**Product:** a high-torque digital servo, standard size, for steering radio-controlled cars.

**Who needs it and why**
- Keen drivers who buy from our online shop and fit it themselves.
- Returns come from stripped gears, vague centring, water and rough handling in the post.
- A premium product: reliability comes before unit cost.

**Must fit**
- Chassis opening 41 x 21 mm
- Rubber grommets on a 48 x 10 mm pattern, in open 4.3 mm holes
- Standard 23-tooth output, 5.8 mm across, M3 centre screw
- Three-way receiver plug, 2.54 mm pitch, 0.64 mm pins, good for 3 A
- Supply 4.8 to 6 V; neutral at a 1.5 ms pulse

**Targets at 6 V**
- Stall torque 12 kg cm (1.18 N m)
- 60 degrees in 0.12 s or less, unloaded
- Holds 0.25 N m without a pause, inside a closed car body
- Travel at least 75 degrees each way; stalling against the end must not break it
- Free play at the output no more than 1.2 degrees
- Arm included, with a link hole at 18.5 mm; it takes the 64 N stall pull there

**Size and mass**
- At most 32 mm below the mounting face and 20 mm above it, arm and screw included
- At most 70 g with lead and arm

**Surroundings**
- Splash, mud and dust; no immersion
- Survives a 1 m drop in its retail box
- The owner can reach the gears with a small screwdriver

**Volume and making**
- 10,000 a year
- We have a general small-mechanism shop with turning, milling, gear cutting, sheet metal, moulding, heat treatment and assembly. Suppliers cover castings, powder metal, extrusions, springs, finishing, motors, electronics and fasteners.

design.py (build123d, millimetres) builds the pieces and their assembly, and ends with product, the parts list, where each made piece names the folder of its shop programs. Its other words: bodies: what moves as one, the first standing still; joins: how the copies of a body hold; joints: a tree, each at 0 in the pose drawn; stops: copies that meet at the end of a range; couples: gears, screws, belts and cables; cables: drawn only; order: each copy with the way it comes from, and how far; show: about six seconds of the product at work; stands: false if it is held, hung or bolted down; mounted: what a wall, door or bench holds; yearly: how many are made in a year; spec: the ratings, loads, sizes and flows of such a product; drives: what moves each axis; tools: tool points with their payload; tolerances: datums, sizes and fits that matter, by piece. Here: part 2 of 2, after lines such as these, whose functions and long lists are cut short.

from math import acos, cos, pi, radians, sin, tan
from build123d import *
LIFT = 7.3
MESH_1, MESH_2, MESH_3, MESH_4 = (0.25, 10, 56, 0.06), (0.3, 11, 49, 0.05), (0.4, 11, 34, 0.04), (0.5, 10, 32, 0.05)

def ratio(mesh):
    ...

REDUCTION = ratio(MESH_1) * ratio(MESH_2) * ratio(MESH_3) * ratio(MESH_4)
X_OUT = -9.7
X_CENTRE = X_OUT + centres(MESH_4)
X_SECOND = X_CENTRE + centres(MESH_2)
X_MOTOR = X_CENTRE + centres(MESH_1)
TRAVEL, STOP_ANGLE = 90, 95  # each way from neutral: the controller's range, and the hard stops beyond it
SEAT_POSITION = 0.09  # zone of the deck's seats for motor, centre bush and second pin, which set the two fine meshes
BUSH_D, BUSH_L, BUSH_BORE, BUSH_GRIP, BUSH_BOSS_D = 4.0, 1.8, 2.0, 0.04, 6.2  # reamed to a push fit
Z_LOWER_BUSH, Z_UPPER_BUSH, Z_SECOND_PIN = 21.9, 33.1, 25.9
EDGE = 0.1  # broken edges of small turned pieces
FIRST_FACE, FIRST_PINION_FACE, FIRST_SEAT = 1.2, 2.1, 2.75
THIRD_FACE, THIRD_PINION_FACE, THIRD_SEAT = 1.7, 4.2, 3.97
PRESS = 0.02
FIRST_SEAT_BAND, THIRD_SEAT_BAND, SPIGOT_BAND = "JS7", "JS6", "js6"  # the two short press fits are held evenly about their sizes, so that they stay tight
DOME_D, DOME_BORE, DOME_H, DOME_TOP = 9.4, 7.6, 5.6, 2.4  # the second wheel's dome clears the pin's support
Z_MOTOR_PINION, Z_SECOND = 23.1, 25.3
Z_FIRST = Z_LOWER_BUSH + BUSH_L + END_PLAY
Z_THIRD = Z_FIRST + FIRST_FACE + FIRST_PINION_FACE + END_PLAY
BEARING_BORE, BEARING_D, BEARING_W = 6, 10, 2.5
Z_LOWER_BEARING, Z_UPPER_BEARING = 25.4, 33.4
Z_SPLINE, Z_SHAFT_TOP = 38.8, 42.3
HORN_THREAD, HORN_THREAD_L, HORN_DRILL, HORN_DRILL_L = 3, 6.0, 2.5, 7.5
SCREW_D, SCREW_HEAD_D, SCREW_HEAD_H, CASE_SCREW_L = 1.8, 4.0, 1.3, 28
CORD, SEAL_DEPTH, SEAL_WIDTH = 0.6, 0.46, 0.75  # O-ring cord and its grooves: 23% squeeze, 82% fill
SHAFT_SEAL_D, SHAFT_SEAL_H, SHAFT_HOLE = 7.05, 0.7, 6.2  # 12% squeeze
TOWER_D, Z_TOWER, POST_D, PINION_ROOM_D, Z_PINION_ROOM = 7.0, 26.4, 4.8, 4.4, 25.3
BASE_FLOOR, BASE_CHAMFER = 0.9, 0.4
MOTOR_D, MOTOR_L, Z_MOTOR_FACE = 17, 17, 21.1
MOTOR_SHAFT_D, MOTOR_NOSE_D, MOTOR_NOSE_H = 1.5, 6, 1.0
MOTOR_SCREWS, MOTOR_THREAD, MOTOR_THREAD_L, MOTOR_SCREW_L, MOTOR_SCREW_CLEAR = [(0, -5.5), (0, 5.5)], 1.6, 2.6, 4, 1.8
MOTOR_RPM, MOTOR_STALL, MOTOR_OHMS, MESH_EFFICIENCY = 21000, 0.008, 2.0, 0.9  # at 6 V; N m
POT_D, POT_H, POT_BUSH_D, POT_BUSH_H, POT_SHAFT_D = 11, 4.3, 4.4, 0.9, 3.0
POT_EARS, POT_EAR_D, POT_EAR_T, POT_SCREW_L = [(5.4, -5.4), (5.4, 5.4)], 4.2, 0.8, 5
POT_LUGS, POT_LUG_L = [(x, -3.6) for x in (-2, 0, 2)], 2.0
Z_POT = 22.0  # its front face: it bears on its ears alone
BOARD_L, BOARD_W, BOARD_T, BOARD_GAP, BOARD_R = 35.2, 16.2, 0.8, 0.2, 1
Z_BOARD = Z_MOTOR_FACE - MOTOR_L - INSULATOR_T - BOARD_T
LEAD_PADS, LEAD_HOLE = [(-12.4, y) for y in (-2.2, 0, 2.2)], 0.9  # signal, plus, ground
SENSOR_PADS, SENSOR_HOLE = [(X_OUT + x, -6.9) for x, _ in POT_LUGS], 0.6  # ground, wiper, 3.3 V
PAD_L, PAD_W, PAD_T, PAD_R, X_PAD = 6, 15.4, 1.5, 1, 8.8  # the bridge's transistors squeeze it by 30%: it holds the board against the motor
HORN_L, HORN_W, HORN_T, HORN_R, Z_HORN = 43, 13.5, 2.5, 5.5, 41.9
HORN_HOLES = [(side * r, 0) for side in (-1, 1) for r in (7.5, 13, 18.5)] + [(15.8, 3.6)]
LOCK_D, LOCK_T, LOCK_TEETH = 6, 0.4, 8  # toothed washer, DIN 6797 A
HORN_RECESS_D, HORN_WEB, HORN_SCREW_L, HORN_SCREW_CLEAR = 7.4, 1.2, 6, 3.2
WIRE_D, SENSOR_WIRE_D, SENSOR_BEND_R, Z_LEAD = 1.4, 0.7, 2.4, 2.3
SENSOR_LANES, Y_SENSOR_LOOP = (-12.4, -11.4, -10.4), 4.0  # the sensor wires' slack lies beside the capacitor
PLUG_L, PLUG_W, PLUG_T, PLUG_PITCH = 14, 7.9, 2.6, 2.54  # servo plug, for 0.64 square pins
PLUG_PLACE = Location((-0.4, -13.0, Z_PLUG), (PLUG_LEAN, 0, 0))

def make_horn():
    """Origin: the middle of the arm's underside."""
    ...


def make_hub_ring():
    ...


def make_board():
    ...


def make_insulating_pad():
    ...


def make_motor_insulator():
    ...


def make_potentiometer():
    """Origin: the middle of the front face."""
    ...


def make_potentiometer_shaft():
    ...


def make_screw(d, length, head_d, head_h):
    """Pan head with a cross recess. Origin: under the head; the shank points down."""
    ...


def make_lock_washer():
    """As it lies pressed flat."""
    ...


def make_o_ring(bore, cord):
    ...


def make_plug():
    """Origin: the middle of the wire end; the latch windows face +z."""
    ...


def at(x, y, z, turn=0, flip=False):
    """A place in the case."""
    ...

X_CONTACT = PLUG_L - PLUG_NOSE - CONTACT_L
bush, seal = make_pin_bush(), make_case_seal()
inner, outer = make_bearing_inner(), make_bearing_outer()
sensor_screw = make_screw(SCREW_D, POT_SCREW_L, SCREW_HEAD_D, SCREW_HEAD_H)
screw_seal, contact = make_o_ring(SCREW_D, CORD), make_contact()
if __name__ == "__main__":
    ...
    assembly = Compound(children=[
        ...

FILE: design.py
        at(X_CENTRE, 0, Z_LOWER_BUSH + BUSH_L, flip=True) * bush,  # Pin bush-1
        at(X_CENTRE, 0, Z_UPPER_BUSH) * bush,  # Pin bush-2
        at(X_SECOND, 0, Z_UPPER_BUSH) * bush,  # Pin bush-3
        *[at(X_OUT, 0, z) * inner for z in (Z_LOWER_BEARING, Z_UPPER_BEARING)],  # Bearing inner ring
        *[at(X_OUT, 0, z) * outer for z in (Z_LOWER_BEARING, Z_UPPER_BEARING)],  # Bearing outer ring
        at(X_OUT, 0, Z_UPPER_BEARING + BEARING_W + EDGE + SHAFT_SEAL_H / 2) * make_o_ring(BEARING_BORE, CORD),  # Shaft seal-1
        at(X_OUT, 0, Z_POT) * make_potentiometer(),  # Potentiometer-1
        at(X_OUT, 0, Z_POT) * make_potentiometer_shaft(),  # Potentiometer shaft-1
        *[at(X_OUT + x, y, Z_POT - POT_H, flip=True) * sensor_screw for x, y in POT_EARS],  # Sensor screw
        at(X_MOTOR, 0, Z_BOARD + BOARD_T) * make_motor_insulator(),  # Motor insulator-1
        at(0, 0, Z_BOARD) * make_board(),  # Board-1
        at(X_PAD, 0, BASE_FLOOR) * make_insulating_pad(),  # Insulating pad-1
        at(X_OUT, 0, Z_HORN) * make_horn(),  # Horn-1
        at(X_OUT, 0, Z_HORN, flip=True) * make_hub_ring(),  # Hub ring-1
        at(X_OUT, 0, Z_SHAFT_TOP + HORN_WEB) * make_lock_washer(),  # Lock washer-1
        at(X_OUT, 0, Z_SHAFT_TOP + HORN_WEB + LOCK_T) * make_screw(HORN_THREAD, HORN_SCREW_L, 5.6, 2.4),  # Horn screw-1
        PLUG_PLACE * make_plug(),  # Plug-1
        *[PLUG_PLACE * Pos(X_CONTACT, k * PLUG_PITCH, 0) * contact for k in (1, 0, -1)],  # Contact
    ])


LEAD_WAY = [
    ((-17.0, 0, Z_LEAD), (-1, 0, 0), (0, -1, 0)),
    ((-26.0, 0, Z_LEAD), (-1, 0, 0), (0, -1, 0)),
    ((-30.7, -6.5, 5.6), (0, -1, 0.5), (0.7, 0.3, 0.6)),
    ((-25.0, -13, 8.6), (1, 0, 0), (0, 0.3, 1)),
    ((-8.4, -13, 6.8), (1, 0, -0.17), (0.17, 0.3, 1)),
    ((9.0, -13, 4.0), (1, 0, -0.2), (0.2, 0.3, 1)),
    ((17.4, -13, 0.6), (1, 0.05, -0.6), (0.6, 0.2, 1)),
    ((23.2, -8.0, -3.2), (0, 1, -0.45), (0.1, 0.4, 0.9)),
    ((17.5, -3.0, -5.3), (-1, 0, -0.05), (0, 0.5, 1)),
    ((-2.0, -3.0, -5.4), (-1, 0, 0), (0, 0.7, 1)),
    ((-24.0, -3.0, -5.3), (-1, 0, 0), (0, 0.5, 1)),
    ((-29.6, -8.5, -4.2), (0, -1, 0.25), (0, 0.25, 1)),
    ((-24.0, -14, -2.8), (1, 0, 0), (0, 0.3, 1)),
    ((-10.5, -13.6, -3.9), (1, 0.05, 0), (0, 0.4, 1)),
]


def point(x, y, z):
    return [round(x, 2), round(y, 2), round(LIFT + z, 2)]


def lead_wire(k, colour):
    """k: 1 for the blue wire, 0 for the red, -1 for the black."""
    x, y = LEAD_PADS[1 - k]
    way = [["case", point(x, y, Z_BOARD - WIRE_D / 2), [-1, 0, 0]]]
    way += [["case", point(*(Vector(p) + Vector(side).normalized() * k * WIRE_D)), list(heading)] for p, heading, side in LEAD_WAY]
    heading = [round(v, 3) for v in Plane(PLUG_PLACE).x_dir]
    way += [["case", [round(v, 2) for v in (PLUG_PLACE * Pos(x, k * PLUG_PITCH, 0)).position], heading] for x in (0, X_CONTACT)]
    return {"d": WIRE_D, "finish": colour, "through": way}


def sensor_wire(k, colour):
    """Long enough to bring the potentiometer out above the heat sink, where it is screwed to the deck."""
    (x, y_pad), y_lug, z_lug, r, lane = SENSOR_PADS[k], POT_LUGS[k][1], Z_POT - POT_H - POT_LUG_L, SENSOR_BEND_R, SENSOR_LANES[k]
    down, out, back = [0, 0, -1], [0, 1, 0], [0, -1, 0]
    way = [((x, y_lug, z_lug), down), ((x, y_lug + r, z_lug - r), out), ((lane, Y_SENSOR_LOOP, z_lug - r), out), ((lane, Y_SENSOR_LOOP + r, z_lug - 2 * r), down),
           ((lane, Y_SENSOR_LOOP, z_lug - 3 * r), back), ((lane, 1, z_lug - 3 * r), back), ((x, y_pad + r, z_lug - 3 * r), back), ((x, y_pad, z_lug - 4 * r), down),
           ((x, y_pad, Z_BOARD + BOARD_T), down)]
    return {"d": SENSOR_WIRE_D, "finish": colour, "through": [["case", point(*p), heading] for p, heading in way]}


def copies(name, count):
    return [f"{name}-{k + 1}" for k in range(count)]


def thread(d, pitch, length, male=True, x=0, y=0):
    return {"male": male, "d": d, "pitch": pitch, "from": [x, y, 0], "to": [x, y, -length]}


def hinge(name, x, z):
    return {"name": name, "type": "hinge", "on": "case", "moves": name, "at": point(x, 0, z), "axis": [0, 0, 1]}


def band(d, length, size):
    """The limits of a seat or spigot that starts at its piece's origin."""
    return {"features": [{"at": [0, 0, length / 2], "d": round(d, 3), "size": size}]}


def put(*names, way=(0, 0, 1), travel=20):
    return {"put": list(names), "from": list(way), "travel": travel}


BELOW = (0, 0, -1)
NYLON = {"material": "PA6-GF30", "finish": "#242220 plastic"}
BRASS = {"material": "brass C360", "finish": "brass"}
GEAR_STEEL = {"material": "case-hardening steel 16MnCr5", "finish": "steel"}
NITRILE = {"material": "rubber NBR", "finish": "black rubber"}
MOTOR = "coreless DC motor 17 x 17, knurled shaft 1.5, 6 V, 21000 rpm, stall 8 mN m at 3 A"
POT = "servo potentiometer 5k linear, 220 deg, 11 mm, blade shaft 3"
BEARING = "ball bearing MR106, open, 6 x 10 x 2.5"
PLUG = "servo plug, 3 ways at 2.54 mm, with gilt crimp contacts, 3 A"
STALL_TORQUE = round(MOTOR_STALL * REDUCTION * MESH_EFFICIENCY ** 4, 2)
SPEED = round(MOTOR_RPM * 6 / REDUCTION)
REACH = max(HORN_HOLES)[0]
TOOL_POINT = point(X_OUT + REACH, 0, Z_HORN + HORN_T)

product = {
    "name": "High-torque digital RC servo",
    "yearly": 10000,
    "pieces": {
        "Gear cover": {"folder": "gear_cover", **NYLON},
        "Gear deck": {"folder": "gear_deck", **NYLON},
        "Heat sink": {"folder": "heat_sink", "material": "aluminium 6063-T6", "finish": "aluminium", "inside": "black paint"},
        "Base": {"folder": "base", **NYLON},
        "Lead grommet": {"folder": "lead_grommet", **NITRILE},
        "Horn": {"folder": "horn", **NYLON},
        "Hub ring": {"folder": "hub_ring", **BRASS},
        "Motor pinion": {"folder": "motor_pinion", **BRASS},
        "First wheel": {"folder": "first_wheel", **BRASS},
        "First pinion": {"folder": "first_pinion", **GEAR_STEEL},
        "Second wheel": {"folder": "second_wheel", **GEAR_STEEL},
        "Second pinion": {"folder": "second_pinion", **GEAR_STEEL},
        "Third wheel": {"folder": "third_wheel", **GEAR_STEEL},
        "Third pinion": {"folder": "third_pinion", **GEAR_STEEL},
        "Output gear": {"folder": "output_gear", "material": "stainless steel 420", "finish": "steel"},
        "Sensor driver": {"folder": "sensor_driver", "material": "acetal (POM)", "finish": "white plastic"},
        "Pin bush": {"folder": "pin_bush", **BRASS},
        "Board": {"folder": "board", "material": "FR4", "finish": "green"},
        "Insulating pad": {"folder": "insulating_pad", "material": "foam", "finish": "dark grey foam"},
        "Motor insulator": {"folder": "motor_insulator", "material": "PET", "finish": "white plastic"},
        "Motor": {"bought": MOTOR, "material": "steel", "finish": "nickel", "grams": 16.7,
                  "threads": [thread(MOTOR_THREAD, 0.35, MOTOR_THREAD_L, False, x, y) for x, y in MOTOR_SCREWS]},
        "Motor shaft": {"bought": MOTOR, "material": "stainless steel", "finish": "steel", "grams": 0.3},
        "Potentiometer": {"bought": POT, "material": "PBT", "finish": "dark green plastic", "grams": 1.0},
        "Potentiometer shaft": {"bought": POT, "material": "brass", "finish": "brass", "grams": 0.6},
        "Bearing inner ring": {"bought": BEARING, "material": "bearing steel 100Cr6", "finish": "steel", "grams": 0.2},
        "Bearing outer ring": {"bought": BEARING, "material": "bearing steel 100Cr6", "finish": "steel", "grams": 0.35},
        "Centre pin": {"bought": "needle roller 2 x 12.8, hardened and ground, DIN 5402, sort -8/-10 um", "material": "bearing steel 100Cr6", "finish": "steel"},
        "Second pin": {"bought": "needle roller 2 x 8.8, hardened and ground, DIN 5402, sort -8/-10 um", "material": "bearing steel 100Cr6", "finish": "steel"},
        "Stop pin": {"bought": "knurled pin 2 x 5, hardened steel", "material": "steel C45", "finish": "steel"},
        "Case screw": {"bought": "thread-forming pan head screw for plastics 1.8 x 28, cross recess", "material": "bolt steel 23MnB4", "finish": "nickel",
                       "threads": [thread(SCREW_D, -0.6, CASE_SCREW_L)]},
        "Sensor screw": {"bought": "thread-forming pan head screw for plastics 1.8 x 5, cross recess", "material": "bolt steel 23MnB4", "finish": "nickel",
                         "threads": [thread(SCREW_D, -0.6, POT_SCREW_L)]},
        "Motor screw": {"bought": "pan head screw M1.6 x 4, cross recess, with locking patch", "material": "bolt steel 23MnB4", "finish": "zinc steel",
                        "threads": [thread(MOTOR_THREAD, 0.35, MOTOR_SCREW_L)]},
        "Horn screw": {"bought": "ISO7045 M3x6", "finish": "blackened steel"},
        "Lock washer": {"bought": "toothed lock washer M3, DIN 6797 A, 3.2 x 6 x 0.4", "material": "spring steel", "finish": "blackened steel"},
        "Case seal": {"bought": "O-ring 32.5 x 0.6 NBR", **NITRILE},
        "Screw seal": {"bought": "O-ring 1.8 x 0.6 NBR", **NITRILE},
        "Shaft seal": {"bought": "O-ring 6 x 0.6 NBR", **NITRILE},
        "Plug": {"bought": PLUG, "material": "PA6", "finish": "#1c1a8c plastic", "grams": 0.2},
        "Contact": {"bought": PLUG, "material": "phosphor bronze", "finish": "gold", "grams": 0.08},
    },
    "bodies": {
        "case": ["Gear deck-1"],
        "output": ["Output gear-1", "Sensor driver-1", "Stop pin-1", "Bearing outer ring-1", "Bearing inner ring-2", "Potentiometer shaft-1", "Horn-1", "Hub ring-1", "Lock washer-1", "Horn screw-1"],
        "third gear": ["Third pinion-1", "Third wheel-1"],
        "second gear": ["Second pinion-1", "Second wheel-1"],
        "first gear": ["First pinion-1", "First wheel-1"],
        "rotor": ["Motor shaft-1", "Motor pinion-1"],
    },
    # The centre pin and the bearings' inner rings are push fits, shut in between deck and cover.
    "joins": [
        ["Motor pinion-1", "Motor shaft-1", "press"],
        *[[f"{gear} pinion-1", f"{gear} wheel-1", "press"] for gear in ("First", "Second", "Third")],
        ["Stop pin-1", "Output gear-1", "press"],
        ["Sensor driver-1", "Output gear-1", "press"],
        ["Potentiometer shaft-1", "Sensor driver-1", "press"],
        ["Horn-1", "Output gear-1", "press"],
        ["Second pin-1", "Gear deck-1", "press"],
        ["Bearing outer ring-1", "Output gear-1", "press"],
        ["Bearing outer ring-2", "Gear cover-1", "press"],
        ["Pin bush-1", "Gear deck-1", "press"],
        ["Pin bush-2", "Gear cover-1", "press"],
        ["Pin bush-3", "Gear cover-1", "press"],
        ["Horn-1", "Hub ring-1", "overmould"],
        ["Board-1", "Motor-1", "solder"],
        ["Motor-1", "Heat sink-1", "glue"],
        ["Insulating pad-1", "Base-1", "glue"],
        ["Motor insulator-1", "Motor-1", "glue"],
    ],
    "joints": [
        {**hinge("output", X_OUT, Z_UPPER_BEARING), "range": [-TRAVEL, TRAVEL]},
        hinge("third gear", X_CENTRE, Z_THIRD),
        hinge("second gear", X_SECOND, Z_SECOND + DOME_H),
        hinge("first gear", X_CENTRE, Z_FIRST),
        hinge("rotor", X_MOTOR, Z_MOTOR_FACE),
    ],
    "stops": [{"joint": "output", "at": end, "between": ["Stop pin-1", "Gear cover-1"]} for end in (-STOP_ANGLE, STOP_ANGLE)],
    "couples": [
        {"follows": "third gear", "drive": "output", "ratio": -ratio(MESH_4), "between": ["Third pinion-1", "Output gear-1"]},
        {"follows": "second gear", "drive": "third gear", "ratio": -ratio(MESH_3), "between": ["Second pinion-1", "Third wheel-1"]},
        {"follows": "first gear", "drive": "second gear", "ratio": -ratio(MESH_2), "between": ["First pinion-1", "Second wheel-1"]},
        {"follows": "rotor", "drive": "first gear", "ratio": -ratio(MESH_1), "between": ["Motor pinion-1", "First wheel-1"]},
    ],
    "drives": [{"joint": "output", "by": ["Motor-1", "Motor shaft-1"], "rated": 0.3, "peak": STALL_TORQUE, "speed": SPEED, "brake": False}],
    "tools": [{"on": "Horn-1", "at": TOOL_POINT, "payload_kg": 1.5}],
    # Supply: 4.8 to 6 V from the receiver, 3 A at stall, on the red and black 22 AWG wires to J1; it feeds the bridge and the regulator.
    # The battery and its protection belong to the model that carries the servo.
    # 3.3 V rail: regulator U2, 10 mA, for the controller U1 and the potentiometer.
    # Command: the blue wire, J1 to a timer input of U1. Motor: bridge Q1 to Q4, its two tags soldered into the holes M1.
    # Lead, plug, bridge and shunt have 0.15 ohm together at most, which keeps the stall torque above 1.18 N m.
    # Motor current: the bridge returns through the shunt R7, read by an analogue input of U1, which chops it at 3 A and cuts it back to 0.8 A after a second of stall.
    # Potentiometer: three wires to the holes RV1, the wiper to an analogue input of U1. There is no brake and no stop button: cutting the supply stops it.
    "cables": [
        lead_wire(1, "#2f74a8 plastic"), lead_wire(0, "#d8343a plastic"), lead_wire(-1, "black plastic"),
        sensor_wire(0, "black plastic"), sensor_wire(1, "white plastic"), sensor_wire(2, "red plastic"),
    ],
    # The lead comes with its plug. The grommet is slid over its bare end; lead, motor and potentiometer are soldered to the board on the bench, and tested.
    # That set is laid into the open base. The lowest seal and the heat sink pass over motor and potentiometer, which is then screwed to the deck on its slack wires.
    "order": [
        put("Base-1"),
        put("Insulating pad-1"),
        {"group": "motor", "steps": [put("Motor-1", "Motor shaft-1"), put("Motor pinion-1"), put("Motor insulator-1", way=BELOW), put("Board-1", way=BELOW)]},
        put("@motor", "Lead grommet-1", "Plug-1", *copies("Contact", 3)),
        put("Case seal-1", travel=25),
        put("Heat sink-1", travel=25),
        {"group": "deck", "steps": [put("Gear deck-1"), put("Pin bush-1"), put("Second pin-1"), put("Case seal-2", way=BELOW),
                                    put("Potentiometer-1", "Potentiometer shaft-1", way=BELOW), put(*copies("Sensor screw", 2), way=BELOW)]},
        put("@deck"),
        put(*copies("Motor screw", 2)),
        put("Centre pin-1"),
        *[{"group": gear, "steps": [put(f"{gear} wheel-1"), put(f"{gear} pinion-1", way=way)]} for gear, way in (("First", (0, 0, 1)), ("Second", (0, 0, 1)), ("Third", BELOW))],
        put("@First"),
        put("@Second"),
        {"group": "output", "steps": [put("Output gear-1"), put("Stop pin-1"), put("Sensor driver-1", way=BELOW), put("Bearing inner ring-1", "Bearing outer ring-1", way=BELOW)]},
        put("@output"),
        put("@Third"),
        put("Case seal-3", travel=25),
        {"group": "cover", "steps": [put("Gear cover-1"), put("Pin bush-2", "Pin bush-3", way=BELOW), put("Shaft seal-1", way=BELOW),
                                     put("Bearing inner ring-2", "Bearing outer ring-2", way=BELOW)]},
        put("@cover", travel=25),
        put(*copies("Screw seal", 4), way=BELOW),
        put(*copies("Case screw", 4), way=BELOW, travel=35),
        {"group": "horn", "steps": [put("Hub ring-1"), put("Horn-1")]},  # in the mould
        put("@horn"),
        put("Lock washer-1"),
        put("Horn screw-1"),
    ],
    "show": [
        {"move": {"output": 60}, "seconds": 0.8},
        {"move": {"output": -60}, "seconds": 1.2},
        {"move": {"output": TRAVEL}, "seconds": 1.4},
        {"move": {"output": -TRAVEL}, "seconds": 1.6},
        {"move": {"output": 0}, "seconds": 1.0},
    ],
    "tolerances": {
        "Gear deck": {"features": [
            {"at": seat, "position": SEAT_POSITION}
            for seat in ([X_MOTOR, 0, Z_MOTOR_FACE + MOTOR_NOSE_H / 2], [X_CENTRE, 0, Z_LOWER_BUSH + BUSH_L / 2], [X_SECOND, 0, Z_TOWER])]},
        "First wheel": band(FIRST_SEAT, FIRST_FACE, FIRST_SEAT_BAND),
        "First pinion": band(FIRST_SEAT + PRESS, FIRST_FACE, SPIGOT_BAND),
        "Third wheel": band(THIRD_SEAT, THIRD_FACE, THIRD_SEAT_BAND),
        "Third pinion": band(THIRD_SEAT + PRESS, THIRD_FACE, SPIGOT_BAND),
    },
    "stands": False,
    "mounted": ["Gear cover-1"],
    "spec": {
        "grams": 60, "volts": 6,
        "work": [{"drive": "rotor", "by": "motor", "out": "output", "travel": 2 * TRAVEL, "newtons": 1000, "rated": 1000 * MOTOR_STALL}],
        "loads": [{"joint": "output", "newton_metres": STALL_TORQUE},
                  {"on": "Horn-1", "newtons": round(1000 * STALL_TORQUE / REACH), "way": [0, 1, 0], "at": TOOL_POINT}],
    },
}
